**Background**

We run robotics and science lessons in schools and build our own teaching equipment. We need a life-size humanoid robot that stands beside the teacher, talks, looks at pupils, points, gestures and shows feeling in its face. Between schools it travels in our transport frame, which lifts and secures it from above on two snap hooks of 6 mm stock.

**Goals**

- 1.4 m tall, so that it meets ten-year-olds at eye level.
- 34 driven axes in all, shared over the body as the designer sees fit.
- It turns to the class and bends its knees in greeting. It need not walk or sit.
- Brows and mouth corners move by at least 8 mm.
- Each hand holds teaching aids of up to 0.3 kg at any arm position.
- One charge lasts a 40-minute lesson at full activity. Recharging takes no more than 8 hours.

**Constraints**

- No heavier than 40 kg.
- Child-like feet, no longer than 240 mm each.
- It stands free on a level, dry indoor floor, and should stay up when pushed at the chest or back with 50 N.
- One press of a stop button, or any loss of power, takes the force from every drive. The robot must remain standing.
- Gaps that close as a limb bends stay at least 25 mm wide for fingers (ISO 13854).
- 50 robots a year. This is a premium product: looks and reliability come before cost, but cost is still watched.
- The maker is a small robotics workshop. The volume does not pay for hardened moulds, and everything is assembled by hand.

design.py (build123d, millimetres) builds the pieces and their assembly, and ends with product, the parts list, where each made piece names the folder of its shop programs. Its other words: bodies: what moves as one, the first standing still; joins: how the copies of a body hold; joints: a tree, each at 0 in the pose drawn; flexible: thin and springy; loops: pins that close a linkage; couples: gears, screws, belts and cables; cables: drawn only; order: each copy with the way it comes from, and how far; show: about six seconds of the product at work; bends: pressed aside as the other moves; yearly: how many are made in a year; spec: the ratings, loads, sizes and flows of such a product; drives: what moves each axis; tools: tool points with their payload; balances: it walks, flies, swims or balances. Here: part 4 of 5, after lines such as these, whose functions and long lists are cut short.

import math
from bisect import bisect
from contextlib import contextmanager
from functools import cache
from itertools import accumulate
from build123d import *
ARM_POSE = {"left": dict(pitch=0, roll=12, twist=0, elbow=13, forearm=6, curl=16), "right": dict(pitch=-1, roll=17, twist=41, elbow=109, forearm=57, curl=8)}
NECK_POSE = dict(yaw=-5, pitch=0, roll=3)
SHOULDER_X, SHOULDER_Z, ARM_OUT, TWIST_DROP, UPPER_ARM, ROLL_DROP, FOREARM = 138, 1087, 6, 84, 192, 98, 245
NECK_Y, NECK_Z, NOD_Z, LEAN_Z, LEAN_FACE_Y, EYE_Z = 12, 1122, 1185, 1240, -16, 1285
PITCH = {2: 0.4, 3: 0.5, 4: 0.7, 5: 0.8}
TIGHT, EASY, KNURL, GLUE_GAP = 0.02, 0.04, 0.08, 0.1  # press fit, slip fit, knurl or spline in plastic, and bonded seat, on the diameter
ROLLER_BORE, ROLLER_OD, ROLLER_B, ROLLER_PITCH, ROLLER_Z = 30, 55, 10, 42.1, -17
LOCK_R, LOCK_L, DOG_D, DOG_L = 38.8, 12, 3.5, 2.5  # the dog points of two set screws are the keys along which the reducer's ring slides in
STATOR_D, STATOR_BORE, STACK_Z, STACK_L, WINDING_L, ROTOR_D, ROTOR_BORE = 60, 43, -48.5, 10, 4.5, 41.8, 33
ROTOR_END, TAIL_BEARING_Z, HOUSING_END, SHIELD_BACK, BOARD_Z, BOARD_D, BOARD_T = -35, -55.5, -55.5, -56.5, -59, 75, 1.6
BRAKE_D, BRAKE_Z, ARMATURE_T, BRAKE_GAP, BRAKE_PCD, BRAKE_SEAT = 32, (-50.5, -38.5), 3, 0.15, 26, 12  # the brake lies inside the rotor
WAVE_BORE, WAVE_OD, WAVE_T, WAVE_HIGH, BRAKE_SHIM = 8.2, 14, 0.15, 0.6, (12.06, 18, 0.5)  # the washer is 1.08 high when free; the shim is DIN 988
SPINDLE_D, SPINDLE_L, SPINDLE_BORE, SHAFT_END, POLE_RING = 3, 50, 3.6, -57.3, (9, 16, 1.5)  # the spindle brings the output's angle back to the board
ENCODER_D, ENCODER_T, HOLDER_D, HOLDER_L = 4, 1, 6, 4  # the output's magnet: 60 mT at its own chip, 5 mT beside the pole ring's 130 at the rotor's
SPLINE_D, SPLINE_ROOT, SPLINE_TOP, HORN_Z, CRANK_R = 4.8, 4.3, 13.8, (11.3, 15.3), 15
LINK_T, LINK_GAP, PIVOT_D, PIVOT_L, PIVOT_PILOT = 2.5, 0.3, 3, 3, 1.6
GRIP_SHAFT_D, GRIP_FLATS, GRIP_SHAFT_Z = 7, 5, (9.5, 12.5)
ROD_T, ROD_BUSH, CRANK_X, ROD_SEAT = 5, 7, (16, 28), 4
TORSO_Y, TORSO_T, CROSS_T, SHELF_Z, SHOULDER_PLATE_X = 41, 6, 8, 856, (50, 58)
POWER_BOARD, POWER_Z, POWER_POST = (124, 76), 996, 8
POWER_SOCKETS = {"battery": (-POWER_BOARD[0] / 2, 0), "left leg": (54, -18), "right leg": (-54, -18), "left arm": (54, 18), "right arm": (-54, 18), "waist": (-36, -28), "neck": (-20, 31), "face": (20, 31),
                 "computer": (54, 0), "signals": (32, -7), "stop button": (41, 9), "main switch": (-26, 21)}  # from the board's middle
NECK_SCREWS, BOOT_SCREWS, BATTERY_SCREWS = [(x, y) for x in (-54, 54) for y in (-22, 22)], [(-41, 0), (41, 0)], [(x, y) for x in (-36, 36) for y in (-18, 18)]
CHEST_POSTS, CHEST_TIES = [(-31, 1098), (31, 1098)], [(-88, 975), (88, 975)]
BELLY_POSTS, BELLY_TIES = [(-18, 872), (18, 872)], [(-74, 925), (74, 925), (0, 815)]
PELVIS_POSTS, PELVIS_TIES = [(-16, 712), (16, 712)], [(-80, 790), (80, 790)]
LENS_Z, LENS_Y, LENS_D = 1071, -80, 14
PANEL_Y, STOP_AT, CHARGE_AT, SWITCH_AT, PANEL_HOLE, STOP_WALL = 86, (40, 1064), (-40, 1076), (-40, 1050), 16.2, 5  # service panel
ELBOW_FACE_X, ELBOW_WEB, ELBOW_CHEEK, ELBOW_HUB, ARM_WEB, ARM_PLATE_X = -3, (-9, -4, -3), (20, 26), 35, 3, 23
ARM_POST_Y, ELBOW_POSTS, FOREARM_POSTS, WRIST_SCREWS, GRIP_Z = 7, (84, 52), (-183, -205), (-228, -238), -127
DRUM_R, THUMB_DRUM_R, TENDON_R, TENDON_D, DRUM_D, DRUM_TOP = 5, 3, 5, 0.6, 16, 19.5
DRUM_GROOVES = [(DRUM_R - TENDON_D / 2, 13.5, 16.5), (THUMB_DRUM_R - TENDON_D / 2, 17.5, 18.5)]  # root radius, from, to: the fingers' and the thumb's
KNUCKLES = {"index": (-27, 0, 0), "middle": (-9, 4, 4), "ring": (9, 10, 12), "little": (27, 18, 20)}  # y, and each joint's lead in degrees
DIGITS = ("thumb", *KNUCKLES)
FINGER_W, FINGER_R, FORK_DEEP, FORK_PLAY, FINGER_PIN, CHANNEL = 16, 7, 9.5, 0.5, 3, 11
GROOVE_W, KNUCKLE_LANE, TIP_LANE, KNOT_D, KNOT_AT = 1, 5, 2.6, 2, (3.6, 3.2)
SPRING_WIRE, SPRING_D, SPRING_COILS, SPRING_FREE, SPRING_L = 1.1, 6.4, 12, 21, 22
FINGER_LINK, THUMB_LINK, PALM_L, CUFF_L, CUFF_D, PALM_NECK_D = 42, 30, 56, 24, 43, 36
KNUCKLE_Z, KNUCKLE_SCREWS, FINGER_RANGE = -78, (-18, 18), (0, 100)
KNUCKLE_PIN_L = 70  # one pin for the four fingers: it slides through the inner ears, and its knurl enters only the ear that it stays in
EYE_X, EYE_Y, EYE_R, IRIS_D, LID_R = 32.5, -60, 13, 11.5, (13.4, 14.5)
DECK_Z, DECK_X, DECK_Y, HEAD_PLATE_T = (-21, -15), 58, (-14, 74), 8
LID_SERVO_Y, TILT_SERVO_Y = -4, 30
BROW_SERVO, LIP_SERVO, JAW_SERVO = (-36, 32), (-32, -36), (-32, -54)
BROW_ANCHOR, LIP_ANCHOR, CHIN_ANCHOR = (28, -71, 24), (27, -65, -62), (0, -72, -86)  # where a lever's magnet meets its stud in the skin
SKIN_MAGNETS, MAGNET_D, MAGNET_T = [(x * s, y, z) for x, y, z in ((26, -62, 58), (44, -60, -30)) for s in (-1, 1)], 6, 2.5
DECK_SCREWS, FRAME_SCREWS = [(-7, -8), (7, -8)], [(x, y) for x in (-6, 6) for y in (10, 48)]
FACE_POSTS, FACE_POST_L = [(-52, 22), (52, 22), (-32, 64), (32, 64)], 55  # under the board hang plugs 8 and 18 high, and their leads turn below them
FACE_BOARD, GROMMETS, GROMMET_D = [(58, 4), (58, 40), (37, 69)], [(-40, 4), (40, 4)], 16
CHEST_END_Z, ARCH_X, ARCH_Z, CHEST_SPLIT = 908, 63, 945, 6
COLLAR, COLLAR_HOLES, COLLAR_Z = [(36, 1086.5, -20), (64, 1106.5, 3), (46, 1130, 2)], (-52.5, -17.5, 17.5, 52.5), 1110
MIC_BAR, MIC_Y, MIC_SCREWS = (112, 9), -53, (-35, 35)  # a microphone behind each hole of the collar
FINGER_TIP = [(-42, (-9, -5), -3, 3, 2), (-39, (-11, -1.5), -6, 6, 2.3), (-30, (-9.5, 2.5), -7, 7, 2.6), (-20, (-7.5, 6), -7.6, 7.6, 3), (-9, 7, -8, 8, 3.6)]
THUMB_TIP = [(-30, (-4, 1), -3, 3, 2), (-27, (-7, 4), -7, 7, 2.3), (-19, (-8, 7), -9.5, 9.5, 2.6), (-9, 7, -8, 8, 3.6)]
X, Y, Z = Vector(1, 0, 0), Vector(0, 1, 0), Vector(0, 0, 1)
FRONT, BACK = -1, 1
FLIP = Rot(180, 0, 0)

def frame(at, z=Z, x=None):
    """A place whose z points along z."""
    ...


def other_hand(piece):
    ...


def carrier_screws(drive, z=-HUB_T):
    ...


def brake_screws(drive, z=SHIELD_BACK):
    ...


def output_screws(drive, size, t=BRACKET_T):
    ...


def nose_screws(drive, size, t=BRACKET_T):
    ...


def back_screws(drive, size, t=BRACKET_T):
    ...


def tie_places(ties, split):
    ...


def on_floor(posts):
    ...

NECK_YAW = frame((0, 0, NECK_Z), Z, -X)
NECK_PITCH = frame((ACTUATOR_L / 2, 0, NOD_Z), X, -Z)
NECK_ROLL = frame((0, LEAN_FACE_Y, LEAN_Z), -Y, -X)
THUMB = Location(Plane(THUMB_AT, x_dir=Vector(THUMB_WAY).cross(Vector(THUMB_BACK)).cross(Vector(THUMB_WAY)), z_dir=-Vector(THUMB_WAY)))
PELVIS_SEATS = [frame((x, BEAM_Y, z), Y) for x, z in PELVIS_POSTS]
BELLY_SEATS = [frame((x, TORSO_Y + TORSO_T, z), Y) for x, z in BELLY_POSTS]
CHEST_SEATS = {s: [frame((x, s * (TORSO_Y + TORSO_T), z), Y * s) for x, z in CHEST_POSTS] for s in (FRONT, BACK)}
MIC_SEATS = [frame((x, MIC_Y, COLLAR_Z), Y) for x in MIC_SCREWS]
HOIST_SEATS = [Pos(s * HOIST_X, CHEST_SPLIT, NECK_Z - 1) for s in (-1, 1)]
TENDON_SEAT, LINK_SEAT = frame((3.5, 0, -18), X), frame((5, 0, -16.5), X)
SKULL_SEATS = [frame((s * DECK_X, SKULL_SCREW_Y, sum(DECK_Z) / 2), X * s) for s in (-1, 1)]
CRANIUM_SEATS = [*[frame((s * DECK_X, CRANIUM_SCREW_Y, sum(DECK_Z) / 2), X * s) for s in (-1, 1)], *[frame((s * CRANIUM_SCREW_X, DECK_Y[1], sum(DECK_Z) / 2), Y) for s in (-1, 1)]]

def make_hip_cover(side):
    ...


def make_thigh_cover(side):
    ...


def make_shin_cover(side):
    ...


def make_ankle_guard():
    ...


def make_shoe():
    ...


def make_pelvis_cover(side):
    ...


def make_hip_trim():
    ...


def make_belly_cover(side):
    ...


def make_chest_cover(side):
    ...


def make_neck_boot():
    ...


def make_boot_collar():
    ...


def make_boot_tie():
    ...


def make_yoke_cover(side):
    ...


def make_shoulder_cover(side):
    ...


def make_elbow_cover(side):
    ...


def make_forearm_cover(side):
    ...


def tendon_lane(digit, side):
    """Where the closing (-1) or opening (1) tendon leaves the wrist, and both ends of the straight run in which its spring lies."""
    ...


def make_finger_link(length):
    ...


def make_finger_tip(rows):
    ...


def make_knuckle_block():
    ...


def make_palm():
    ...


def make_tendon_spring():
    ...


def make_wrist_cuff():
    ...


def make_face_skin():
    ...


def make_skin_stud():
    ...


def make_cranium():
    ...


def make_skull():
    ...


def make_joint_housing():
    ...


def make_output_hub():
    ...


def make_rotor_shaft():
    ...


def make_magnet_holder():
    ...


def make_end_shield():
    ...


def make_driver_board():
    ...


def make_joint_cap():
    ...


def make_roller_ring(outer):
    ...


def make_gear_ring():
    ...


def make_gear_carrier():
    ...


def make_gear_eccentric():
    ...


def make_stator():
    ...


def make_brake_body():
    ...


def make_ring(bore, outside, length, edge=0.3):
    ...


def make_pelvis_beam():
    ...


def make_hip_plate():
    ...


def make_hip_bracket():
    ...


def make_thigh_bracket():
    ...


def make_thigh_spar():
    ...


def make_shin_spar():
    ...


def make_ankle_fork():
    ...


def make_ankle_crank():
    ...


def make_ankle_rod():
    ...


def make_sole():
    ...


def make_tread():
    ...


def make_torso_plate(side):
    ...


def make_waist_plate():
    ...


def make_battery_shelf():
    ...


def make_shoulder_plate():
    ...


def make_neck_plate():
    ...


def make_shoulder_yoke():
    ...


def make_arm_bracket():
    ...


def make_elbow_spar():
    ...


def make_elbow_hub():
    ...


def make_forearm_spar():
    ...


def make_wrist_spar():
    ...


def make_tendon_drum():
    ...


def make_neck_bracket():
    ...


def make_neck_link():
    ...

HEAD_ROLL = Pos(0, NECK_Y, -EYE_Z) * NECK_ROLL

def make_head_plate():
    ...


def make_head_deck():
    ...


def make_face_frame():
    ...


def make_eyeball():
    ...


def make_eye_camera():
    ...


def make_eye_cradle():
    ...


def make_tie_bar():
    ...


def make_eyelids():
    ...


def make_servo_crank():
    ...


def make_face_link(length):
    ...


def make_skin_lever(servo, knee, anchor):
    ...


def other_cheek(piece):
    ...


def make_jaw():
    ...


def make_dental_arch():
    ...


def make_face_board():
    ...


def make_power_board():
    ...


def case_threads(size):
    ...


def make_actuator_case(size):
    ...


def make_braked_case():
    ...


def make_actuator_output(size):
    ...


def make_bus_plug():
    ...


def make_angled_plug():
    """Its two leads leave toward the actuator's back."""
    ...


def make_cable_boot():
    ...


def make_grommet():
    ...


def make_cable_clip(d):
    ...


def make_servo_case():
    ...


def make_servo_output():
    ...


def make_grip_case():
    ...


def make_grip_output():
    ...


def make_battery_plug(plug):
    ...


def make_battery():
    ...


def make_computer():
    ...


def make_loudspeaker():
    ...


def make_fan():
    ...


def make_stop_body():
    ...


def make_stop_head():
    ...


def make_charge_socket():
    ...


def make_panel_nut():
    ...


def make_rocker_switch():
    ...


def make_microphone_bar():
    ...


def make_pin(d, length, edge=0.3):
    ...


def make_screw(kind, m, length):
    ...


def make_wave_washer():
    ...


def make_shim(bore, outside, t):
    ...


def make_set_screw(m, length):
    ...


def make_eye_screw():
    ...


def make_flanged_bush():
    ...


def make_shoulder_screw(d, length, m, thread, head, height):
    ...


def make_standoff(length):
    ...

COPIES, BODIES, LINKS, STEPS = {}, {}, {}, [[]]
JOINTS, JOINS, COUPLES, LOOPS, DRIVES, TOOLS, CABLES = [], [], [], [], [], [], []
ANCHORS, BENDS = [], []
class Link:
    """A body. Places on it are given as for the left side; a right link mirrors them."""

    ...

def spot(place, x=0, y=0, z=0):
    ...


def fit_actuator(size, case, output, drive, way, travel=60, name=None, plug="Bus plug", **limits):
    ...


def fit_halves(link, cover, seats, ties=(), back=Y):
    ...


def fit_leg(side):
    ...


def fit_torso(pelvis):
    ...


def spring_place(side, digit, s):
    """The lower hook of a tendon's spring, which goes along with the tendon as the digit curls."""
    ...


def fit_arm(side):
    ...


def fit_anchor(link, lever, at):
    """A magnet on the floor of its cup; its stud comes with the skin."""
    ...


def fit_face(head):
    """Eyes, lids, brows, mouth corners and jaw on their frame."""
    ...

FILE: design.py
def fit_head(torso):
    base = Link("torso", Pos(0, NECK_Y, 0))
    neck = base.hinge("neck yaw", "neck", spot(NECK_YAW), Z, NECK_POSE["yaw"])
    nod = neck.hinge("neck pitch", "neck link", spot(NECK_PITCH), X, NECK_POSE["pitch"])
    head = nod.hinge("neck roll", "head", spot(NECK_ROLL), Y, NECK_POSE["roll"], origin=(0, -NECK_Y, EYE_Z))
    with torso.group("neck drive", Z):
        torso.put("Neck plate")
        fit_actuator(46, base, neck, NECK_YAW, -Z)
        base.screws("Sunk screw M3x10", nose_screws(NECK_YAW, 46))
    torso.screws("Sunk screw M4x12", [Pos(x, y, NECK_Z - 1) for x, y in NECK_SCREWS])
    torso.screws("Hoist eye", HOIST_SEATS)
    neck.put("Neck bracket", Z)
    neck.screws("Cap screw M3x12", output_screws(NECK_YAW, 46))
    fit_actuator(46, neck, nod, NECK_PITCH, X)
    neck.screws("Sunk screw M3x10", back_screws(NECK_PITCH, 46))
    nod.put("Neck link", X)
    nod.screws("Sunk screw M3x10", output_screws(NECK_PITCH, 46))
    fit_actuator(46, nod, head, NECK_ROLL, -Y)
    nod.screws("Sunk screw M3x10", back_screws(NECK_ROLL, 46))
    head.put("Head plate", -Y)
    head.screws("Cap screw M3x14", output_screws(HEAD_ROLL, 46, HEAD_PLATE_T))
    seat = Pos(0, 0, NECK_Z - 1)
    collar = base.put("Boot collar", Z, 160, seat)
    base.screws("Cap screw M3x8", [seat * Pos(x, y, 3) for x, y in BOOT_SCREWS])
    boot = base.put("Neck boot", Z, 160, seat, (collar, "press"))
    JOINS.append([base.put("Boot tie", place=seat), boot, "tie"])
    STEPS[-1][-1]["in_place"] = "tied"
    with head.group("head mechanism", Z):
        head.put("Head deck")
        for x, y in GROMMETS:
            head.put("Grommet", Z, 15, Pos(x, y))
        with head.group("face mechanism", -Y):
            fit_face(head)
        head.screws("Cap screw M3x8", [Pos(x, y, DECK_Z[1] + 3) for x, y in FRAME_SCREWS])
    head.screws("Cap screw M3x12", [Pos(x, y, DECK_Z[1]) for x, y in DECK_SCREWS])
    head.screws("Head post", [Pos(x, y, DECK_Z[1]) for x, y in FACE_POSTS])
    head.put("Face board", Z, 40, Pos(0, 0, DECK_Z[1] + FACE_POST_L))
    head.screws("Cap screw M3x6", [Pos(x, y, DECK_Z[1] + FACE_POST_L + BOARD_T) for x, y in FACE_POSTS])
    with head.group("skull set", -Y, 120):
        skull = head.put("Skull")
        for at in SKIN_MAGNETS:
            fit_anchor(head, skull, at)
    head.put("Cranium", Y, 160)
    for seat in SKULL_SEATS + CRANIUM_SEATS:
        head.screws("Cap screw M3x8", on_floor([seat]))
    with head.group("skin set", -Y, 140):
        skin = head.put("Face skin")  # Shore A 10; it stretches with the five studs in the levers, and is drawn at rest
        for link, at, magnet in ANCHORS:
            stud = link.put("Skin stud", Y, 15, frame(at, -Y), (magnet, "magnet"))  # all nine are primed, buttoned behind their lips and set in silicone adhesive
            if link is head:
                JOINS.append([stud, skin, "glue"])
            else:
                BENDS.append([skin, stud])  # it moves with its lever, and takes its part of the skin along


def fit_trunk_covers(pelvis, torso):
    fit_halves(torso, "Belly cover", [BELLY_SEATS], tie_places(BELLY_TIES, 0))
    fit_halves(pelvis, "Pelvis cover", [PELVIS_SEATS], tie_places(PELVIS_TIES, 0))
    for side in ARM_POSE:
        Link("pelvis", side=side).put("Hip trim", -Y, 40, join=("Pelvis cover front-1", "glue"))
    with torso.group("breastplate", -Y, 120):
        front = torso.put("Chest cover front")
        torso.put("Chest camera", -Y, 20, frame((0, LENS_Y + 10, LENS_Z), -Y), (front, "glue"))
        torso.put("Microphone bar", Y, 70, frame((0, MIC_Y, COLLAR_Z), Y))
        torso.screws("Tapping screw 2.2x6.5", [p * Pos(0, 0, BOARD_T) for p in MIC_SEATS], 70)
    with torso.group("back shell", Y, 120):
        back = torso.put("Chest cover back")
        stop, charge, switch = (frame((x, PANEL_Y, z), Y) for x, z in (STOP_AT, CHARGE_AT, SWITCH_AT))
        torso.step([torso.copy("Stop button body", stop), torso.copy("Stop button head", stop)], Y, 40)
        torso.put("Charge socket", -Y, 30, charge * Pos(0, 0, -2))
        torso.screws("Panel nut", [stop * Pos(0, 0, -STOP_WALL) * FLIP], 40)
        torso.screws("Panel nut", [charge])
        torso.put("Main switch", Y, 30, switch, (back, "snap"))
    for seats in CHEST_SEATS.values():
        torso.screws("Cap screw M3x8", on_floor(seats), 50)
    torso.screws("Tapping screw 2.9x9.5", on_floor(tie_places(CHEST_TIES, CHEST_SPLIT)), 90)


def fit_robot():
    pelvis = Link("pelvis")
    pelvis.put("Pelvis beam")
    torso = fit_torso(pelvis)
    for side in ARM_POSE:
        fit_leg(side)
    for side in ARM_POSE:
        fit_arm(side)
    fit_head(torso)
    fit_trunk_covers(pelvis, torso)
    fit_cables()


def copies(name, piece):
    return [place * piece for place in COPIES[name]]


def outlet(name):
    return (POWER_SOCKETS[name][0], -TORSO_Y - TORSO_T - POWER_POST - BOARD_T, POWER_Z + POWER_SOCKETS[name][1])


# Each arm twist lead is 180 long from plug to plug. Its bow behind the shoulder is the slack for the roll's whole range
TWIST_LEAD_BOW = [(31, 22, -2.2), (31, 26, -2.2), (28, 42, -5), (19, 59, -12), (4, 68, -25)]
# Both shoulder roll leads are 396 long, and both forearm roll leads 208. The slack for the raised right arm and the bent left elbow lies in bows behind them
# Cable runs: diameter, and points on the links that hold them
ROUTES = {
    "left shoulder roll": (4, [("torso", (62, 3, 1059.5), (67, 15, 1046), (74, 33, 1049), (76, 41, 1087), (64, 44, 1114), (60, 25, 1129), (67, 21, 1139), (81, 23, 1142)),
        ("left shoulder", (-40, 31, 45), (-20, 36, 44), (5, 40, 48), (29, 41, 42), (48, 43, 21), (58, 44, -2), (52, 55, -16), (36, 60, -14), (27, 51, -2), (31, 30, 2.2), (31, 22, 2.2))]),
    "left arm twist": (4, [("left shoulder", *TWIST_LEAD_BOW),
        ("left upper arm", (-25, 64, -44), (-37, 45, -56), (-40, 19, -60), (-36, 8, -59), (-29, 3, -58), (-16.5, 2, -58))]),
    "left elbow": (4, [("left upper arm", (-16.5, -2, -58), (-33, 0, -61), (-41, 5, -71)),
        ("left lower arm", (-40, 24, 99), (-38, 61, 79), (-27, 80, 36), (-32, 65, 6), (-39, 42, 3), (-39, 27.5, 2.2))]),
    "right shoulder roll": (4, [("torso", (-62, 3, 1059.5), (-67, 15, 1046), (-74, 33, 1049), (-76, 41, 1087), (-64, 44, 1114), (-60, 25, 1129), (-67, 21, 1139), (-81, 25, 1142)),
        ("right shoulder", (-43, 42, 37), (-39, 72, 24), (-25, 103, 15), (3, 113, 9), (26, 94, 5), (31, 60, 3), (31, 30, 2.2), (31, 22, 2.2))]),
    "right arm twist": (4, [("right shoulder", *TWIST_LEAD_BOW),
        ("right upper arm", (-33, 58, -44), (-43, 40, -54), (-43, 17, -58), (-36, 7, -58), (-28, 3, -58), (-16.5, 2, -58))]),
    "right elbow": (4, [("right upper arm", (-16.5, -2, -58), (-32, -1, -60), (-40, 2, -70)),
        ("right lower arm", (-24, 36, 100), (8, 56, 80), (18, 72, 42), (-4, 68, 10), (-33, 48, 3), (-39, 27.5, 2.2))]),
    "left forearm roll": (4, [("left lower arm", (-39, 27.5, -2.2), (-38, 46, -5), (-33, 85, -9), (-22, 106, -34)),
        ("left elbow link", (-10, 85, -52), (-4, 46, -58), (-2.2, 27.5, -62))]),
    "right forearm roll": (4, [("right lower arm", (-39, 27.5, -2.2), (-34, 34, -10), (-16, 37, -30), (-19, 12, -49)),
        ("right elbow link", (-14, 65, -2), (-1, 70, -39), (6, 57, -61), (-2.2, 27.5, -62))]),
    "left grip": (3, [("left elbow link", (2.2, 27.5, -62), (0, 42, -62), (-24, 56, -62), (-42, 58, -73)),
        ("left forearm", (-26, 62, -100), (0, 60, -150), (31, 52, -193), (35, 45, -217), (10, 43, -221), (-6, 33, -213), (-8, 16, -211), (-7, 10, -204), (-5.7, 9.5, -197), (-5.7, 9.5, -188), (-6, 12, -180), (-2, 17.5, -173), (8, 16, -165), (11, 7, -157.4))]),
    "right grip": (3, [("right elbow link", (2.2, 27.5, -62), (3, 38, -68), (15, 55, -125)),
        ("right forearm", (71, 13, -167), (72, 1, -207), (50, -8, -233), (6, 38, -217), (-9, 21, -212), (-7, 11, -205), (-5.7, 9.5, -197), (-5.7, 9.5, -188), (-6, 13, -180), (-1, 17.5, -173), (9, 14, -165), (11, 7, -157.4))]),
    "waist": (5, [("torso", outlet("waist"), (-36, -59, 968), (-43, -71, 967), (-55, -75, 965), (-70, -67, 961), (-72, -42, 950), (-62, -36, 920), (-68, -29, 879), (-59, -23, 842), (-52, -13, 815), (-43, -10, 796), (-31, -8, 790.4), (-25, -8, 790.4))]),
    "neck yaw": (4, [("torso", outlet("neck"), (-24, -64, 1032), (-35, -70, 1040), (-64, -58, 1047), (-65, -38, 1046), (-47, -20, 1050), (-43, 1, 1076), (-35, 11, 1090), (-22.5, 14, 1096))]),
    "neck pitch": (3.5, [("torso", (-22.5, 10, 1096), (-32, 1, 1096), (-33, -14, 1099), (-15, -26, 1106), (-9, -24, 1120)),
        ("neck", (-9, -28, 1137), (-7, -9, 1147), (-6, -2, 1162.5))]),
    "neck roll": (3.5, [("neck", (-6, 2, 1162.5), (-10, 14, 1147), (-21, 28, 1150), (-32, 21, 1180)),
        ("neck link", (-36, 12, 1212), (-37, 10, 1230), (-31, 10, 1237), (-22.5, 10, 1240))]),
    "face supply": (3.5, [("torso", outlet("face"), (23, -64, 1032), (33, -71, 1040), (62, -57, 1047), (66, -36, 1046), (44, -24, 1052), (30, -24, 1088), (12, -24, 1106), (9, -24, 1122)),
        ("neck", (16, -32, 1150), (28, -20, 1185)),
        ("head", (36, 4, -65), (40, 4, -35), (40, 4, -18), (52, 4, -1), (48, 10, 22), (48, 10, 40))]),
    "head USB": (3.5, [("torso", (30, 58, 1036), (41, 58, 1045), (65, 50, 1045), (63, 29, 1043), (40, 10, 1052), (28, -12, 1092), (6, -22, 1106), (1, -24, 1122)),
        ("neck", (-6, -36, 1150), (-29, -23, 1185)),
        ("head", (-37, 0, -65), (-42, 3, -35), (-42, 4, -15), (-43, 14, 10), (-46, 10, 30), (-46, 10, 40))]),
    "battery plus": (4.5, [("torso", (-68, -14, 989.5), (-72, -14, 989.5), (-85, -20, 991), (-91, -37, 994), (-85, -54, 998), (-71, -60.7, 999.6), (-62, -60.7, 999.6))]),
    "battery minus": (4.5, [("torso", (-68, -14, 982.5), (-72, -14, 982.5), (-85, -20, 984), (-91, -37, 987), (-85, -54, 991), (-71, -60.7, 992.4), (-62, -60.7, 992.4))]),
    "computer": (4, [("torso", outlet("computer"), (60, -66, 996), (73, -70, 996), (86, -61, 996), (81, 0, 996), (74, 48, 996), (56, 60, 996), (40, 60, 996))]),
    "signals": (5, [("torso", outlet("signals"), (37, -68, 988), (50, -77, 987), (74, -73, 986), (90, -50, 985), (86, 0, 984), (76, 48, 984), (58, 61, 984), (40, 61, 984))]),
    "stop button": (3.5, [("torso", (40, 58, 1064), (45, 51, 1057), (62, 51, 1036), (84, 30, 1020), (86, -30, 1012), (80, -64, 1008), (56, -74, 1005), (44, -66, 1005), outlet("stop button"))]),
    "main switch": (3, [("torso", (-40, 69, 1050), (-45, 58, 1047), (-66, 51, 1040), (-90, 25, 1020), (-88, -42, 1010), (-70, -76, 1008), (-41, -76, 1012), (-28, -67, 1016), outlet("main switch"))]),
    "charging": (3.5, [("torso", (-40, 72, 1076), (-46, 61, 1072), (-68, 51, 1056), (-87, 30, 1032), (-81, 14, 1016), (-68, 8, 1010))]),
    "fan": (3, [("torso", (0, 53, 1046), (0, 53, 1041), (0, 53, 1036))]),
    "loudspeaker": (3, [("torso", (0, -15, 1058), (0, -2, 1053), (-20, 20, 1042), (-58, 32, 1040), (-66, 46, 1034), (-54, 58, 1018), (-40, 58, 1014))]),
    "chest camera": (2, [("torso", (0, -70, 1071), (-3, -62, 1069), (-14, -58, 1066), (-32, -58, 1066), (-65, -52, 1058), (-81, -21, 1039), (-78, 35, 1003), (-57, 58, 1001), (-40, 58, 1000))]),
    "lid servo": (1.4, [("head", (46.7, -4, 0), (54, -4, 4), (55, -1, 11), (43, 9, 16), (38, 18, 23), (38, 20, 31), (38, 20, 40))]),
    "tilt servo": (1.4, [("head", (-46.7, 36, 0), (-51, 36, 4), (-52, 36, 11), (-46, 36, 23), (-44, 36, 31), (-44, 36, 40))]),
    "pan servo": (1.4, [("eye cradle", (0, 20, 24.2), (0, 25, 32)),
        ("head", (0, -19, 43), (0, -3, 57), (0, 6, 56), (0, 10, 50), (0, 10, 41.6))]),
    "jaw servo": (1.4, [("head", (12.9, -22, -54), (5, -21, -50), (2, -19, -30), (2, -16, 2), (1, 0, 17), (0, 16, 24), (0, 20, 31), (0, 20, 40))]),
    "microphones": (2, [("torso", (55, -51.4, 1110), (66, -47, 1108), (74, -40, 1085), (78, -26, 1046), (72, 30, 1020), (60, 55, 1013), (40, 58, 1012))]),
    "left brow servo": (1.4, [("head", (12.9, -24, 34), (8, -22, 37), (7, -4, 56), (9, 6, 56), (10, 10, 50), (10, 10, 41.6))]),

    "left lip servo": (1.4, [("head", (12.9, -22, -36), (7, -20, -32), (7, -18, -18), (7, -15, 3), (8, 0, 18), (11, 16, 25), (11, 20, 31), (11, 20, 40))]),
    "left eye camera": (1, [("left eye", (2.8, -6.5, 3.8), (2.9, 6, 4.2)),
        ("head", (36, -42, 7.9), (36, -20, 12), (33, 6, 22), (32.5, 10, 31), (32.5, 10, 40))]),
    "right brow servo": (1.4, [("head", (-12.9, -24, 34), (-7, -21, 37), (-7, -3, 56), (-9, 6, 56), (-10, 10, 50), (-10, 10, 41.6))]),
    "right lip servo": (1.4, [("head", (-12.9, -22, -36), (-7, -20, -32), (-7, -18, -18), (-7, -15, 3), (-8, 0, 18), (-11, 16, 25), (-11, 20, 31), (-11, 20, 40))]),
    "right eye camera": (1, [("right eye", (2.8, -6.5, 3.8), (2.3, 7.1, 4.2)),
        ("head", (-36.1, -42.2, 8.4), (-36, -20, 12), (-33, 6, 22), (-32.5, 10, 31), (-32.5, 10, 40))]),
}
BOTH_ROUTES = {
    "leg feed": (5, [("torso", outlet("left leg"), (62, -66, 976), (75, -69, 970), (85, -59, 959), (70, -22, 945), (64, -16, 901), (63, -5, 849), (47, 4, 800), (46, -3, 764)),
        ("pelvis", (48, 7, 746), (56, 26, 740), (47, 48, 735), (40, 55, 721), (37.5, 53.7, 702), (37.5, 53.7, 690), (34, 56, 672), (17, 55, 662), (6, 43, 663), (5.6, 31.7, 667.9), (5.6, 25.7, 671.4))]),
    "hip roll": (5, [("pelvis", (5.6, 17.7, 657.6), (5.6, 23.7, 654.1), (5, 36, 649), (15, 49, 645), (43, 54, 648)),
        ("hip", (-54, 72, 638), (-15, 78, 616)),
        ("upper thigh", (27, 71, 616), (35, 46, 620), (34, 0, 624), (36, -26, 633), (19, -38, 656), (10, -31, 672), (8, -19, 677.5), (8, -13, 677.5))]),
    "hip yaw": (5, [("upper thigh", (-8, -13, 677.5), (-8, -19, 677.5), (-8, -30, 672), (-8, -37, 655), (-8, -30, 625), (-8, -27.5, 608), (-8, -27.5, 600))]),
    "knee": (5, [("upper thigh", (8, -25, 601.4), (8, -30, 601.4), (12, -39, 601), (19, -46, 593), (24, -40, 554)),
        ("thigh", (14, -40, 512), (-13, -36, 479), (-15, -5, 444), (-12, 9, 422), (-11.7, 10.5, 408), (-11.7, 10.5, 397), (-17, 17, 384), (-33, 30, 380), (-48, 47, 375), (-56, 51, 360), (-58, 42, 347), (-56.4, 31, 343), (-56.4, 25, 343))]),
    "ankle": (5, [("thigh", (-56.4, 25, 327), (-56.4, 31, 327), (-56, 43, 324), (-54, 50, 313)),
        ("shin", (-48, 45, 297), (-33, 30, 290), (-14, 29, 282), (-5, 45, 267), (-11, 50, 249), (-16, 42, 238), (-20, 27.5, 235))]),
    "shoulder pitch": (4, [("torso", outlet("left arm"), (59, -68, 1015), (71, -74, 1019), (84, -64, 1027), (70, -24, 1032), (63, -5, 1044), (62, 0, 1059.5))]),
}


def cable(d, stations, finish="black rubber"):
    points = [Vector(link.point(at)) for link, at in stations]
    runs = [(b - a).normalized() for a, b in zip(points, points[1:])]
    ways = [(a + b).normalized() for a, b in zip(runs[:1] + runs, runs + runs[-1:])]
    CABLES.append({"d": d, "finish": finish, "through": [[link.name, list(p), [round(v, 3) for v in w]] for (link, _), p, w in zip(stations, points, ways)]})


def wrapped(link, joint, lane, start, end):
    """Points of a cord round a finger's pulley, between angles that count from the finger's back toward the wrist."""
    count = max(round(abs(end - start) / 35), 1)
    return [(link, spot(joint * Rot(0, -start - (end - start) * k / count, 0), TENDON_R, lane)) for k in range(count + 1)]


def taut(link, corners):
    """Points of a cord that runs straight from corner to corner."""
    corners = [Vector(c) for c in corners]
    bends = [here + (other - here).normalized() * d for before, here, after in zip(corners, corners[1:], corners[2:]) for other, d in ((before, 3), (before, 1.5), (after, 1.5), (after, 3))]
    return [(link, tuple(p)) for p in (corners[0], *bends, corners[-1])]


def to_clamp(link, seat, lane):
    return [(link, (KNOT_AT[0], lane, z)) for z in (-KNOT_AT[1] - 1, seat.position.Z + 4)]


def fit_tendons(side):
    """Braided polyethylene, 400 N: two tendons from the drum to the screw in each first link, and two crossed cords from its knuckle to the screw in its tip.
    A tendon is knotted to both hooks of its spring. Between them it lies in the coil with 10 mm of slack, drawn straight"""
    forearm, drum, knot = LINKS[side + " forearm"], LINKS[side + " drum"], math.degrees(math.atan2(KNOT_AT[1], KNOT_AT[0]))
    hand = Link(forearm.name, forearm.place * Pos(0, 0, -FOREARM), side)
    for k, name in enumerate(DIGITS):
        near, far, thumb = LINKS[f"{side} {name} link"], LINKS[f"{side} {name} tip"], name == "thumb"
        root = THUMB if thumb else Pos(0, KNUCKLES[name][0], KNUCKLE_Z)
        r, length = (THUMB_DRUM_R, THUMB_LINK) if thumb else (DRUM_R, FINGER_LINK)
        x, slant = -ARM_WEB - DRUM_GROOVES[thumb][1] - TENDON_D * max(k, 0.8), math.degrees(math.asin(2 * TENDON_R / length))
        for s, turn in ((-1, 180), (1, 0)):
            (wrist, top, low), spring = tendon_lane(name, s), spring_place(side, name, s)
            above = [(x, s * r, FOREARM + GRIP_Z - 9), wrist, *[top] * thumb, spot(spring, z=SPRING_L)]
            below = [spot(spring), *[low] * (not thumb), spot(root, s * TENDON_R, 0, FINGER_R)]
            cable(TENDON_D, [(drum, (x, s * (r + 0.1), GRIP_Z)), *taut(hand, above), *taut(hand, below), *wrapped(near, Location(), 0, -turn, -knot), *to_clamp(near, LINK_SEAT, s * 0.2)], "white plastic")
            cable(TENDON_D, [*wrapped(hand, root, s * KNUCKLE_LANE, knot, turn - 2 * slant), (near, (0, s * (KNUCKLE_LANE + TIP_LANE) / 2, -length / 2)),
                             *wrapped(far, Location(), s * TIP_LANE, turn - 180 - s * slant, -knot), *to_clamp(far, TENDON_SEAT, s * 0.4)], "white plastic")


def fit_cables():
    for d, runs in ROUTES.values():
        cable(d, [(LINKS[link], at) for link, *points in runs for at in points])
    for side in ARM_POSE:
        for d, runs in BOTH_ROUTES.values():
            cable(d, [(LINKS.get(f"{side} {link}") or Link(link, side=side), at) for link, *points in runs for at in points])
        fit_tendons(side)


def made(folder, material, finish):
    return {"folder": folder, "material": material, "finish": finish}


def unit(name, material, finish, grams, tapping=None):
    return {"bought": name, "material": material, "finish": finish, "grams": grams, **({"threads": tapping} if tapping else {})}


def threads(places, d, depth, male=False, pitch=None):
    return [{"male": male, "d": d, "pitch": pitch or PITCH[d], "from": spot(p), "to": spot(p, z=-depth)} for p in places]


NYLON, ALUMINIUM, STRONG_ALUMINIUM, STAINLESS, STEEL = "PA12", "aluminium 6061-T6", "aluminium 7075-T6", "stainless steel 303", "mild steel S235"
BRASS, MAGNETIC_STAINLESS, SPRING_STEEL = "brass C360", "stainless steel 430", "spring steel"
SILVER, BLACK, DYED, RAW, GREY, ANODISED, ANODISED_BLACK = "#b9c2cc paint", "#17181b paint", "#24252a plastic", "white plastic", "#75818d plastic", "aluminium", "#1c1d21 anodised"
ROLLER = "crossed roller output bearing 30 x 55 x 10, sealed, 8 kN"
GEARS = "twin-disc cycloidal reducer set 58 x 14, hardened and ground, with input bearings, hollow centre and two keyways, 50 to 1, 24 N m rated, 60 N m peak"
BRAKE = "permanent-magnet power-off brake 32 x 12, bore 12, 24 V 5 W, 0.4 N m"
MOTOR = "frameless torque motor 60 x 10, bore 33, 14 poles, 0.5 N m"
ACTUATOR = {56: "brushless joint actuator 56 x 40, 40 to 1, 24 V, 9 N m, with output bearing, two encoders and CAN driver", 46: "brushless joint actuator 46 x 40, 30 to 1, 24 V, 3 N m, with output bearing, two encoders and CAN driver"}
ANKLE_ACTUATOR = "brushless joint actuator 56 x 46, 40 to 1, 24 V, 9 N m, with power-off brake of 18 N m, output bearing, two encoders and CAN driver"
HAND_SERVO = "brushless low-profile servo 40 x 20, steel gears, shaft with two flats, CAN, 24 V, 0.8 N m rated, 2.4 N m stall"
SERVO = "digital micro servo 23 x 12, steel gears, splined output, 6 V, 0.45 N m"
STOP = "mushroom emergency stop for a 16 mm hole, latching, 2 NC, 24 V 3 A"

fit_robot()
AS_DRAWN = {drive["joint"]: 0 for drive in DRIVES}
CURTSY = {f"{side} {joint}": angle for side in ARM_POSE for joint, angle in {"hip pitch": 13, "hip yaw": 4, "knee": 29, "ankle": -16}.items()}
LESSON = [
    (1.5, {**AS_DRAWN, "waist": 22, "neck yaw": 40, "eye pan": 20, "left shoulder pitch": 35, "left shoulder roll": 65, "left elbow": 15, "left forearm roll": 60, "left grip": -15, "right elbow": -60, "right grip": 60}),
    (1, {"neck yaw": -25, "neck pitch": 8, "eye pan": -15, "eye tilt": 8, "jaw": 14, "left brow": 7, "right brow": 7, "left elbow": 70, "left arm twist": 30, "left grip": 45}),
    (1.5, {**AS_DRAWN, "waist": -15, "neck pitch": -5, "neck roll": -10, "eyelids": 50, "left mouth corner": 7, "right mouth corner": 7, "left shoulder roll": 5, "left elbow": 10,
           "right shoulder pitch": 80, "right shoulder roll": 30, "right arm twist": 20, "right elbow": -25, "right forearm roll": -70, "right grip": -7, "left hip roll": 1.5, "right hip roll": -1.5}),
    (0.6, {"eyelids": 0, "jaw": 10, "right arm twist": -30}),
    (1.2, AS_DRAWN),
    (0.9, {**CURTSY, "neck pitch": 12}),
    (0.9, AS_DRAWN),
]

if __name__ == "__main__":
    assembly = Compound(children=[
        *copies("Chest cover front", make_chest_cover(FRONT)),  # Chest cover front
        *copies("Chest cover back", make_chest_cover(BACK)),  # Chest cover back
        *copies("Belly cover front", make_belly_cover(FRONT)),  # Belly cover front
        *copies("Belly cover back", make_belly_cover(BACK)),  # Belly cover back
        *copies("Pelvis cover front", make_pelvis_cover(FRONT)),  # Pelvis cover front
        *copies("Pelvis cover back", make_pelvis_cover(BACK)),  # Pelvis cover back
        *copies("Ankle guard", make_ankle_guard()),  # Ankle guard
        *copies("Shoe", make_shoe()),  # Shoe
        *copies("Cranium", make_cranium()),  # Cranium
        *copies("Left hip cover front", make_hip_cover(FRONT)),  # Left hip cover front
        *copies("Right hip cover front", other_hand(make_hip_cover(FRONT))),  # Right hip cover front
        *copies("Left hip cover back", make_hip_cover(BACK)),  # Left hip cover back
        *copies("Right hip cover back", other_hand(make_hip_cover(BACK))),  # Right hip cover back
        *copies("Left thigh cover front", make_thigh_cover(FRONT)),  # Left thigh cover front
        *copies("Right thigh cover front", other_hand(make_thigh_cover(FRONT))),  # Right thigh cover front
        *copies("Left thigh cover back", make_thigh_cover(BACK)),  # Left thigh cover back
        *copies("Right thigh cover back", other_hand(make_thigh_cover(BACK))),  # Right thigh cover back
        *copies("Left shin cover front", make_shin_cover(FRONT)),  # Left shin cover front
        *copies("Right shin cover front", other_hand(make_shin_cover(FRONT))),  # Right shin cover front
        *copies("Left shin cover back", make_shin_cover(BACK)),  # Left shin cover back
        *copies("Right shin cover back", other_hand(make_shin_cover(BACK))),  # Right shin cover back
        *copies("Left shoulder cover front", make_shoulder_cover(FRONT)),  # Left shoulder cover front
        *copies("Right shoulder cover front", other_hand(make_shoulder_cover(FRONT))),  # Right shoulder cover front
        *copies("Left shoulder cover back", make_shoulder_cover(BACK)),  # Left shoulder cover back
        *copies("Right shoulder cover back", other_hand(make_shoulder_cover(BACK))),  # Right shoulder cover back
        *copies("Left elbow cover front", make_elbow_cover(FRONT)),  # Left elbow cover front
        *copies("Right elbow cover front", other_hand(make_elbow_cover(FRONT))),  # Right elbow cover front
        *copies("Left elbow cover back", make_elbow_cover(BACK)),  # Left elbow cover back
        *copies("Right elbow cover back", other_hand(make_elbow_cover(BACK))),  # Right elbow cover back
        *copies("Left forearm cover front", make_forearm_cover(FRONT)),  # Left forearm cover front
        *copies("Right forearm cover front", other_hand(make_forearm_cover(FRONT))),  # Right forearm cover front
        *copies("Left forearm cover back", make_forearm_cover(BACK)),  # Left forearm cover back
        *copies("Right forearm cover back", other_hand(make_forearm_cover(BACK))),  # Right forearm cover back
        *copies("Left yoke cover top", make_yoke_cover(1)),  # Left yoke cover top
        *copies("Right yoke cover top", other_hand(make_yoke_cover(1))),  # Right yoke cover top
        *copies("Left yoke cover bottom", make_yoke_cover(-1)),  # Left yoke cover bottom
        *copies("Right yoke cover bottom", other_hand(make_yoke_cover(-1))),  # Right yoke cover bottom
        *copies("Left hip trim", make_hip_trim()),  # Left hip trim
        *copies("Right hip trim", other_hand(make_hip_trim())),  # Right hip trim
        *copies("Left palm", make_palm()),  # Left palm
        *copies("Right palm", other_hand(make_palm())),  # Right palm
        *copies("Wrist cuff", make_wrist_cuff()),  # Wrist cuff
        *copies("Knuckle block", make_knuckle_block()),  # Knuckle block
        *copies("Finger link", make_finger_link(FINGER_LINK)),  # Finger link
        *copies("Thumb link", make_finger_link(THUMB_LINK)),  # Thumb link
        *copies("Finger tip", make_finger_tip(FINGER_TIP)),  # Finger tip
        *copies("Thumb tip", make_finger_tip(THUMB_TIP)),  # Thumb tip
        *copies("Tendon drum", make_tendon_drum()),  # Tendon drum
        *copies("Skull", make_skull()),  # Skull
        *copies("Face frame", make_face_frame()),  # Face frame
        *copies("Eye cradle", make_eye_cradle()),  # Eye cradle
        *copies("Tie bar", make_tie_bar()),  # Tie bar
        *copies("Eyelids", make_eyelids()),  # Eyelids
        *copies("Servo crank", make_servo_crank()),  # Servo crank
        *copies("Lid link", make_face_link(LID_SERVO_Y - EYE_Y)),  # Lid link
        *copies("Tilt link", make_face_link(TILT_SERVO_Y - EYE_Y)),  # Tilt link
        *copies("Jaw", make_jaw()),  # Jaw
        *copies("Left brow lever", make_skin_lever(BROW_SERVO, (-52, 27), BROW_ANCHOR)),  # Left brow lever
        *copies("Right brow lever", other_cheek(make_skin_lever(BROW_SERVO, (-52, 27), BROW_ANCHOR))),  # Right brow lever
        *copies("Left lip lever", make_skin_lever(LIP_SERVO, (-43, -44), LIP_ANCHOR)),  # Left lip lever
        *copies("Right lip lever", other_cheek(make_skin_lever(LIP_SERVO, (-43, -44), LIP_ANCHOR))),  # Right lip lever
        *copies("Eyeball", make_eyeball()),  # Eyeball
        *copies("Dental arch", make_dental_arch()),  # Dental arch
        *copies("Face skin", make_face_skin()),  # Face skin
        *copies("Neck boot", make_neck_boot()),  # Neck boot
        *copies("Tread", make_tread()),  # Tread
        *copies("Joint housing", make_joint_housing()),  # Joint housing
        *copies("End shield", make_end_shield()),  # End shield
        *copies("Joint cap", make_joint_cap()),  # Joint cap
        *copies("Pelvis beam", make_pelvis_beam()),  # Pelvis beam
        *copies("Hip plate", make_hip_plate()),  # Hip plate
        *copies("Ankle fork", make_ankle_fork()),  # Ankle fork
        *copies("Waist plate", make_waist_plate()),  # Waist plate
        *copies("Thigh bracket", make_thigh_bracket()),  # Thigh bracket
        *copies("Thigh spar", make_thigh_spar()),  # Thigh spar
        *copies("Shin spar", make_shin_spar()),  # Shin spar
        *copies("Ankle crank", make_ankle_crank()),  # Ankle crank
        *copies("Battery shelf", make_battery_shelf()),  # Battery shelf
        *copies("Shoulder plate", make_shoulder_plate()),  # Shoulder plate
        *copies("Neck plate", make_neck_plate()),  # Neck plate
        *copies("Shoulder yoke", make_shoulder_yoke()),  # Shoulder yoke
        *copies("Elbow spar", make_elbow_spar()),  # Elbow spar
        *copies("Elbow hub", make_elbow_hub()),  # Elbow hub
        *copies("Forearm spar", make_forearm_spar()),  # Forearm spar
        *copies("Wrist spar", make_wrist_spar()),  # Wrist spar
        *copies("Neck bracket", make_neck_bracket()),  # Neck bracket
        *copies("Neck link", make_neck_link()),  # Neck link
        *copies("Head plate", make_head_plate()),  # Head plate
        *copies("Head deck", make_head_deck()),  # Head deck
        *copies("Left hip bracket", make_hip_bracket()),  # Left hip bracket
        *copies("Right hip bracket", other_hand(make_hip_bracket())),  # Right hip bracket
        *copies("Left arm bracket", make_arm_bracket()),  # Left arm bracket
        *copies("Right arm bracket", other_hand(make_arm_bracket())),  # Right arm bracket
        *copies("Front plate", make_torso_plate(FRONT)),  # Front plate
        *copies("Back plate", make_torso_plate(BACK)),  # Back plate
        *copies("Output hub", make_output_hub()),  # Output hub
        *copies("Rotor shaft", make_rotor_shaft()),  # Rotor shaft
        *copies("Magnet holder", make_magnet_holder()),  # Magnet holder
        *copies("Skin stud", make_skin_stud()),  # Skin stud
        *copies("Tendon spring", make_tendon_spring()),  # Tendon spring
        *copies("Sole", make_sole()),  # Sole
        *copies("Ankle rod", make_ankle_rod()),  # Ankle rod
        *copies("Driver board", make_driver_board()),  # Driver board
        *copies("Power board", make_power_board()),  # Power board
        *copies("Face board", make_face_board()),  # Face board
        *copies("Boot collar", make_boot_collar()),  # Boot collar
        *copies("Roller bearing outer ring", make_roller_ring(True)),  # Roller bearing outer ring
        *copies("Roller bearing inner ring", make_roller_ring(False)),  # Roller bearing inner ring
        *copies("Gear ring", make_gear_ring()),  # Gear ring
        *copies("Gear carrier", make_gear_carrier()),  # Gear carrier
        *copies("Gear eccentric", make_gear_eccentric()),  # Gear eccentric
        *copies("Motor stator", make_stator()),  # Motor stator
        *copies("Motor rotor", make_ring(ROTOR_BORE, ROTOR_D, STACK_L + 4, 0.4)),  # Motor rotor
        *copies("Brake body", make_brake_body()),  # Brake body
        *copies("Brake armature", make_ring(BRAKE_SEAT + EASY, BRAKE_D, ARMATURE_T)),  # Brake armature
        *copies("Tail bearing outer ring", make_ring(13.1, 19, 5)),  # Tail bearing outer ring
        *copies("Tail bearing inner ring", make_ring(10, 12.9, 5)),  # Tail bearing inner ring
        *copies("Encoder magnet", make_pin(ENCODER_D, ENCODER_T, 0.1)),  # Encoder magnet
        *copies("Wave washer", make_wave_washer()),  # Wave washer
        *copies("Brake shim", make_shim(*BRAKE_SHIM)),  # Brake shim
        *copies("Pole ring", make_ring(*POLE_RING)),  # Pole ring
        *copies("Skin magnet", make_pin(MAGNET_D, MAGNET_T)),  # Skin magnet
        *copies("Actuator 56 case", make_actuator_case(56)),  # Actuator 56 case
        *copies("Actuator 56 output", make_actuator_output(56)),  # Actuator 56 output
        *copies("Ankle actuator case", make_braked_case()),  # Ankle actuator case
        *copies("Ankle actuator output", make_actuator_output(56)),  # Ankle actuator output
        *copies("Actuator 46 case", make_actuator_case(46)),  # Actuator 46 case
        *copies("Actuator 46 output", make_actuator_output(46)),  # Actuator 46 output
        *copies("Bus plug", make_bus_plug()),  # Bus plug
        *copies("Angled bus plug", make_angled_plug()),  # Angled bus plug
        *copies("Cable boot", make_cable_boot()),  # Cable boot
        *copies("Servo case", make_servo_case()),  # Servo case
        *copies("Servo output", make_servo_output()),  # Servo output
        *copies("Grip servo case", make_grip_case()),  # Grip servo case
        *copies("Grip servo output", make_grip_output()),  # Grip servo output
        *copies("Battery", make_battery()),  # Battery
        *copies("Computer", make_computer()),  # Computer
        *copies("Loudspeaker", make_loudspeaker()),  # Loudspeaker
        *copies("Fan", make_fan()),  # Fan
        *copies("Chest camera", make_pin(LENS_D, 10)),  # Chest camera
        *copies("Eye camera", make_eye_camera()),  # Eye camera
        *copies("Microphone bar", make_microphone_bar()),  # Microphone bar
        *copies("Stop button body", make_stop_body()),  # Stop button body
        *copies("Stop button head", make_stop_head()),  # Stop button head
        *copies("Charge socket", make_charge_socket()),  # Charge socket
        *copies("Panel nut", make_panel_nut()),  # Panel nut
        *copies("Main switch", make_rocker_switch()),  # Main switch
        *copies("Ankle bush", make_flanged_bush()),  # Ankle bush
        *copies("Rod bush", make_ring(5, ROD_BUSH + EASY, ROD_T)),  # Rod bush
        *copies("Rod screw", make_shoulder_screw(5 - TIGHT, 10, 4, 8, 9, 4)),  # Rod screw
        *copies("Pivot screw", make_shoulder_screw(PIVOT_D, PIVOT_L, 2, 4, 4.6, 1.4)),  # Pivot screw
        *copies("Board standoff", make_standoff(POWER_POST)),  # Board standoff
        *copies("Head post", make_standoff(FACE_POST_L)),  # Head post
        *copies("Finger pin", make_pin(3, 16)),  # Finger pin
        *copies("Knuckle pin", make_pin(FINGER_PIN, KNUCKLE_PIN_L)),  # Knuckle pin
        *copies("Jaw pin", make_pin(3, 16)),  # Jaw pin
        *copies("Lid pin", make_pin(2, 10)),  # Lid pin
        *copies("Grommet", make_grommet()),  # Grommet
        *copies("Hub dowel", make_pin(4, 12)),  # Hub dowel
        *copies("Encoder spindle", make_pin(SPINDLE_D, SPINDLE_L)),  # Encoder spindle
        *copies("Ankle pin", make_pin(8, 36)),  # Ankle pin
        *copies("Eye pin", make_pin(2, 20)),  # Eye pin
        *copies("Set screw M5x12", make_set_screw(5, LOCK_L)),  # Set screw M5x12
        *copies("Hoist eye", make_eye_screw()),  # Hoist eye
        *copies("Boot tie", make_boot_tie()),  # Boot tie
        *copies("Cable clip 3", make_cable_clip(3)),  # Cable clip 3
        *copies("Cable clip 5", make_cable_clip(5)),  # Cable clip 5
        *copies("Battery plug", make_battery_plug("Battery plug")),  # Battery plug
        *copies("Charge plug", make_battery_plug("Charge plug")),  # Charge plug
        *copies("Button screw M3x12", make_screw("Button", 3, 12)),  # Button screw M3x12
        *copies("Button screw M4x16", make_screw("Button", 4, 16)),  # Button screw M4x16
        *copies("Button screw M4x8", make_screw("Button", 4, 8)),  # Button screw M4x8
        *copies("Cap screw M2x5", make_screw("Cap", 2, 5)),  # Cap screw M2x5
        *copies("Cap screw M3x12", make_screw("Cap", 3, 12)),  # Cap screw M3x12
        *copies("Cap screw M3x14", make_screw("Cap", 3, 14)),  # Cap screw M3x14
        *copies("Cap screw M3x16", make_screw("Cap", 3, 16)),  # Cap screw M3x16
        *copies("Cap screw M3x20", make_screw("Cap", 3, 20)),  # Cap screw M3x20
        *copies("Cap screw M3x22", make_screw("Cap", 3, 22)),  # Cap screw M3x22
        *copies("Cap screw M3x6", make_screw("Cap", 3, 6)),  # Cap screw M3x6
        *copies("Cap screw M3x8", make_screw("Cap", 3, 8)),  # Cap screw M3x8
        *copies("Cap screw M4x12", make_screw("Cap", 4, 12)),  # Cap screw M4x12
        *copies("Cap screw M5x14", make_screw("Cap", 5, 14)),  # Cap screw M5x14
        *copies("Sunk screw M3x10", make_screw("Sunk", 3, 10)),  # Sunk screw M3x10
        *copies("Sunk screw M3x12", make_screw("Sunk", 3, 12)),  # Sunk screw M3x12
        *copies("Sunk screw M3x20", make_screw("Sunk", 3, 20)),  # Sunk screw M3x20
        *copies("Sunk screw M4x12", make_screw("Sunk", 4, 12)),  # Sunk screw M4x12
        *copies("Sunk screw M4x16", make_screw("Sunk", 4, 16)),  # Sunk screw M4x16
        *copies("Sunk screw M4x20", make_screw("Sunk", 4, 20)),  # Sunk screw M4x20
        *copies("Sunk screw M4x35", make_screw("Sunk", 4, 35)),  # Sunk screw M4x35
        *copies("Sunk screw M5x14", make_screw("Sunk", 5, 14)),  # Sunk screw M5x14
        *copies("Sunk screw M5x16", make_screw("Sunk", 5, 16)),  # Sunk screw M5x16
        *copies("Sunk screw M5x20", make_screw("Sunk", 5, 20)),  # Sunk screw M5x20
        *copies("Tapping screw 2.2x6.5", make_screw("Tapping", 2.2, 6.5)),  # Tapping screw 2.2x6.5
        *copies("Tapping screw 2.9x16", make_screw("Tapping", 2.9, 16)),  # Tapping screw 2.9x16
        *copies("Tapping screw 2.9x9.5", make_screw("Tapping", 2.9, 9.5)),  # Tapping screw 2.9x9.5
    ])

product = {
    "name": "Teaching humanoid, 1.4 m",
    "yearly": 50,
    "pieces": {
        "Chest cover front": made("chest_cover_front", NYLON, SILVER),
        "Chest cover back": made("chest_cover_back", NYLON, SILVER),
        "Belly cover front": made("belly_cover_front", NYLON, BLACK),
        "Belly cover back": made("belly_cover_back", NYLON, BLACK),
        "Pelvis cover front": made("pelvis_cover_front", NYLON, BLACK),
        "Pelvis cover back": made("pelvis_cover_back", NYLON, BLACK),
        "Ankle guard": made("ankle_guard", NYLON, SILVER),
        "Shoe": made("shoe", NYLON, BLACK),
        "Cranium": made("cranium", NYLON, "#8d97a3 paint"),
        "Left hip cover front": made("left_hip_cover_front", NYLON, SILVER),
        "Right hip cover front": made("right_hip_cover_front", NYLON, SILVER),
        "Left hip cover back": made("left_hip_cover_back", NYLON, SILVER),
        "Right hip cover back": made("right_hip_cover_back", NYLON, SILVER),
        "Left thigh cover front": made("left_thigh_cover_front", NYLON, SILVER),
        "Right thigh cover front": made("right_thigh_cover_front", NYLON, SILVER),
        "Left thigh cover back": made("left_thigh_cover_back", NYLON, SILVER),
        "Right thigh cover back": made("right_thigh_cover_back", NYLON, SILVER),
        "Left shin cover front": made("left_shin_cover_front", NYLON, SILVER),
        "Right shin cover front": made("right_shin_cover_front", NYLON, SILVER),
        "Left shin cover back": made("left_shin_cover_back", NYLON, SILVER),
        "Right shin cover back": made("right_shin_cover_back", NYLON, SILVER),
        "Left shoulder cover front": made("left_shoulder_cover_front", NYLON, SILVER),
        "Right shoulder cover front": made("right_shoulder_cover_front", NYLON, SILVER),
        "Left shoulder cover back": made("left_shoulder_cover_back", NYLON, SILVER),
        "Right shoulder cover back": made("right_shoulder_cover_back", NYLON, SILVER),
        "Left elbow cover front": made("left_elbow_cover_front", NYLON, SILVER),
        "Right elbow cover front": made("right_elbow_cover_front", NYLON, SILVER),
        "Left elbow cover back": made("left_elbow_cover_back", NYLON, SILVER),
        "Right elbow cover back": made("right_elbow_cover_back", NYLON, SILVER),
        "Left forearm cover front": made("left_forearm_cover_front", NYLON, SILVER),
        "Right forearm cover front": made("right_forearm_cover_front", NYLON, SILVER),
        "Left forearm cover back": made("left_forearm_cover_back", NYLON, SILVER),
        "Right forearm cover back": made("right_forearm_cover_back", NYLON, SILVER),
        "Left yoke cover top": made("left_yoke_cover_top", NYLON, SILVER),
        "Right yoke cover top": made("right_yoke_cover_top", NYLON, SILVER),
        "Left yoke cover bottom": made("left_yoke_cover_bottom", NYLON, SILVER),
        "Right yoke cover bottom": made("right_yoke_cover_bottom", NYLON, SILVER),
        "Left hip trim": made("left_hip_trim", NYLON, SILVER),
        "Right hip trim": made("right_hip_trim", NYLON, SILVER),
        "Left palm": made("left_palm", NYLON, DYED),
        "Right palm": made("right_palm", NYLON, DYED),
        "Wrist cuff": made("wrist_cuff", NYLON, SILVER),
        "Knuckle block": made("knuckle_block", NYLON, SILVER),
        "Finger link": made("finger_link", NYLON, SILVER),
        "Thumb link": made("thumb_link", NYLON, SILVER),
        "Finger tip": made("finger_tip", NYLON, DYED),
        "Thumb tip": made("thumb_tip", NYLON, DYED),
        "Tendon drum": made("tendon_drum", ALUMINIUM, ANODISED),
        "Skull": made("skull", NYLON, RAW),
        "Face frame": made("face_frame", NYLON, DYED),
        "Eye cradle": made("eye_cradle", NYLON, DYED),
        "Tie bar": made("tie_bar", NYLON, RAW),
        "Eyelids": made("eyelids", NYLON, GREY),
        "Servo crank": made("servo_crank", NYLON, RAW),
        "Lid link": made("lid_link", NYLON, RAW),
        "Tilt link": made("tilt_link", NYLON, RAW),
        "Jaw": made("jaw", NYLON, RAW),
        "Left brow lever": made("left_brow_lever", NYLON, RAW),
        "Right brow lever": made("right_brow_lever", NYLON, RAW),
        "Left lip lever": made("left_lip_lever", NYLON, RAW),
        "Right lip lever": made("right_lip_lever", NYLON, RAW),
        "Eyeball": made("eyeball", "resin", "white plastic"),
        "Dental arch": made("dental_arch", "resin", "white plastic"),
        "Face skin": made("face_skin", "silicone", GREY),
        "Neck boot": made("neck_boot", "silicone", "#34363c plastic"),
        "Tread": made("tread", "rubber NR", "black rubber"),
        "Joint housing": made("joint_housing", ALUMINIUM, ANODISED_BLACK),
        "End shield": made("end_shield", ALUMINIUM, ANODISED_BLACK),
        "Joint cap": made("joint_cap", ALUMINIUM, ANODISED_BLACK),
        "Pelvis beam": made("pelvis_beam", ALUMINIUM, ANODISED_BLACK),
        "Hip plate": made("hip_plate", ALUMINIUM, ANODISED_BLACK),
        "Ankle fork": made("ankle_fork", ALUMINIUM, ANODISED_BLACK),
        "Waist plate": made("waist_plate", ALUMINIUM, ANODISED_BLACK),
        "Thigh bracket": made("thigh_bracket", ALUMINIUM, ANODISED),
        "Thigh spar": made("thigh_spar", ALUMINIUM, ANODISED),
        "Shin spar": made("shin_spar", ALUMINIUM, ANODISED),
        "Ankle crank": made("ankle_crank", ALUMINIUM, ANODISED),
        "Battery shelf": made("battery_shelf", ALUMINIUM, ANODISED),
        "Shoulder plate": made("shoulder_plate", ALUMINIUM, ANODISED),
        "Neck plate": made("neck_plate", ALUMINIUM, ANODISED),
        "Shoulder yoke": made("shoulder_yoke", STRONG_ALUMINIUM, ANODISED),
        "Elbow spar": made("elbow_spar", STRONG_ALUMINIUM, ANODISED),
        "Elbow hub": made("elbow_hub", ALUMINIUM, ANODISED),
        "Forearm spar": made("forearm_spar", ALUMINIUM, ANODISED),
        "Wrist spar": made("wrist_spar", STRONG_ALUMINIUM, ANODISED),
        "Neck bracket": made("neck_bracket", ALUMINIUM, ANODISED),
        "Neck link": made("neck_link", ALUMINIUM, ANODISED),
        "Head plate": made("head_plate", ALUMINIUM, ANODISED),
        "Head deck": made("head_deck", ALUMINIUM, ANODISED),
        "Left hip bracket": made("left_hip_bracket", ALUMINIUM, ANODISED_BLACK),
        "Right hip bracket": made("right_hip_bracket", ALUMINIUM, ANODISED_BLACK),
        "Left arm bracket": made("left_arm_bracket", STRONG_ALUMINIUM, ANODISED),
        "Right arm bracket": made("right_arm_bracket", STRONG_ALUMINIUM, ANODISED),
        "Front plate": made("front_plate", STEEL, "blackened steel"),
        "Back plate": made("back_plate", STEEL, "blackened steel"),
        "Output hub": made("output_hub", STAINLESS, "stainless steel"),
        "Rotor shaft": made("rotor_shaft", STAINLESS, "stainless steel"),
        "Magnet holder": made("magnet_holder", BRASS, "brass"),
        "Skin stud": made("skin_stud", MAGNETIC_STAINLESS, "stainless steel"),
        "Tendon spring": made("tendon_spring", SPRING_STEEL, "bright steel"),
        "Sole": made("sole", STEEL, "zinc steel"),
        "Ankle rod": made("ankle_rod", STEEL, "blackened steel"),
        "Driver board": made("driver_board", "FR4", "green"),
        "Power board": made("power_board", "FR4", "green"),
        "Face board": made("face_board", "FR4", "green"),
        "Boot collar": made("boot_collar", NYLON, DYED),
        "Roller bearing outer ring": unit(ROLLER, "bearing steel", "ground steel", 71),
        "Roller bearing inner ring": unit(ROLLER, "bearing steel", "ground steel", 49),
        "Gear ring": unit(GEARS, "steel", "blackened steel", 135),
        "Gear carrier": unit(GEARS, "steel", "steel", 125, threads(carrier_screws(Location(), ROLLER_Z), 3, 6.6)),
        "Gear eccentric": unit(GEARS, "steel", "steel", 7),
        "Motor stator": unit(MOTOR, "laminated silicon steel, copper", "copper", 140),
        "Motor rotor": unit(MOTOR, "steel ring with neodymium magnets", "nickel", 54),
        "Brake body": unit(BRAKE, "steel, copper, neodymium", "zinc steel", 38, threads(brake_screws(Location(), BRAKE_Z[0]), 3, 5)),
        "Brake armature": unit(BRAKE, "steel", "steel", 16),
        "Tail bearing outer ring": {"bought": "BEARING 6800"},
        "Tail bearing inner ring": {"bought": "BEARING 6800"},
        "Encoder magnet": unit("encoder disc magnet 4 x 1, N35SH, diametrically magnetised", "neodymium", "nickel", 0.1),
        "Wave washer": {**unit("wave spring washer 8 x 14 x 0.15, for 8 mm shaft, 25 N", "spring steel", "bright steel", 0.12), "flexible": True},
        "Brake shim": unit("shim ring 12 x 18 x 0.5, steel, DIN 988", "steel strip, cold rolled", "steel", 0.56),
        "Pole ring": unit("encoder ring magnet 16 x 9 x 1.5, 14 poles on its face", "neodymium", "nickel", 1.5),
        "Skin magnet": {"bought": "MAGNET 6x2.5"},
        "Actuator 56 case": unit(ACTUATOR[56], "aluminium, steel, copper", "black paint", 300, threads(case_threads(56), 3, 8)),
        "Actuator 56 output": unit(ACTUATOR[56], "steel", "steel", 60, threads(output_screws(Location(), 56, 0), 4, 8.5)),
        "Ankle actuator case": unit(ANKLE_ACTUATOR, "aluminium, steel, copper", "black paint", 355, threads(nose_screws(Location(), 56, 0), 3, 8)),
        "Ankle actuator output": unit(ANKLE_ACTUATOR, "steel", "steel", 60, threads(output_screws(Location(), 56, 0), 4, 8.5)),
        "Actuator 46 case": unit(ACTUATOR[46], "aluminium, steel, copper", "black paint", 165, threads(case_threads(46), 3, 8)),
        "Actuator 46 output": unit(ACTUATOR[46], "steel", "steel", 35, threads(output_screws(Location(), 46, 0), 3, 8.5)),
        "Bus plug": unit("keyed power and CAN plug, 2 + 4 poles, 15 A", "pa6", "black plastic", 2),
        "Angled bus plug": unit("keyed power and CAN plug, right-angled, with moulded strain relief, 2 + 4 poles, 15 A", "pa6", "black plastic", 3),
        "Cable boot": unit("rubber cable grommet, conical, bell-mouthed, for a 12 mm hole", "rubber", "black rubber", 3),
        "Servo case": unit(SERVO, "aluminium", "black plastic", 19),
        "Servo output": unit(SERVO, "steel", "steel", 1, threads([Pos(0, 0, SPLINE_TOP)], 2, 5)),
        "Grip servo case": unit(HAND_SERVO, "aluminium", "black plastic", 56),
        "Grip servo output": unit(HAND_SERVO, "steel", "steel", 3, threads([Pos(0, 0, GRIP_SHAFT_Z[1])], 3, 6)),

        "Battery": unit("lithium-ion battery pack 7S6P, 24 V 27 Ah, 60 A, with BMS protection and thermistor, XT60 outlet, and XT30 charge inlet with fuse and blocking diode", "cells in an aluminium case", "#27466e paint", 3400, threads([Pos(x, y) * FLIP for x, y in BATTERY_SCREWS], 4, 10)),
        "Computer": unit("embedded computer 12 V 15 W, with five CAN ports, digital inputs and outputs, Wi-Fi, inertial sensor and audio amplifier", "aluminium", "dark grey paint", 340),
        "Loudspeaker": unit("voice loudspeaker, square 52 mm frame, 4 ohm, 5 W", "zinc steel", "black paint", 106),
        "Fan": unit("cooling fan, 40 mm frame, 12 V 1 W", "pbt", "black plastic", 17),
        "Chest camera": unit("USB camera module, 14 mm barrel, 5 V 0.5 W", "glass, pc", "black plastic", 4),
        "Eye camera": unit("USB pupil camera module with dark dome, 11.5 mm, 5 V 0.3 W", "glass, pc", "#14181e plastic", 1),
        "Microphone bar": unit("USB four-microphone linear array, 35 mm pitch, with sealing tape and echo cancelling, 5 V 0.3 W", "FR4", "green", 8),
        "Stop button body": unit(STOP, "pa6", "yellow plastic", 10, threads([Location()], 16, 10, True, 1)),
        "Stop button head": unit(STOP, "pa6", "red plastic", 6),
        "Charge socket": unit("GX aviation connector, 16 mm panel socket, 2 pins, 125 V, 7 A", "zinc alloy", "nickel", 12, threads([Pos(0, 0, 11.5)], 16, 11.5, True, 1)),
        "Panel nut": unit("panel nut M16 x 1", "brass", "nickel", 2, threads([Pos(0, 0, 3)], 16, 3, False, 1)),
        "Main switch": {"bought": "SWITCH rocker"},
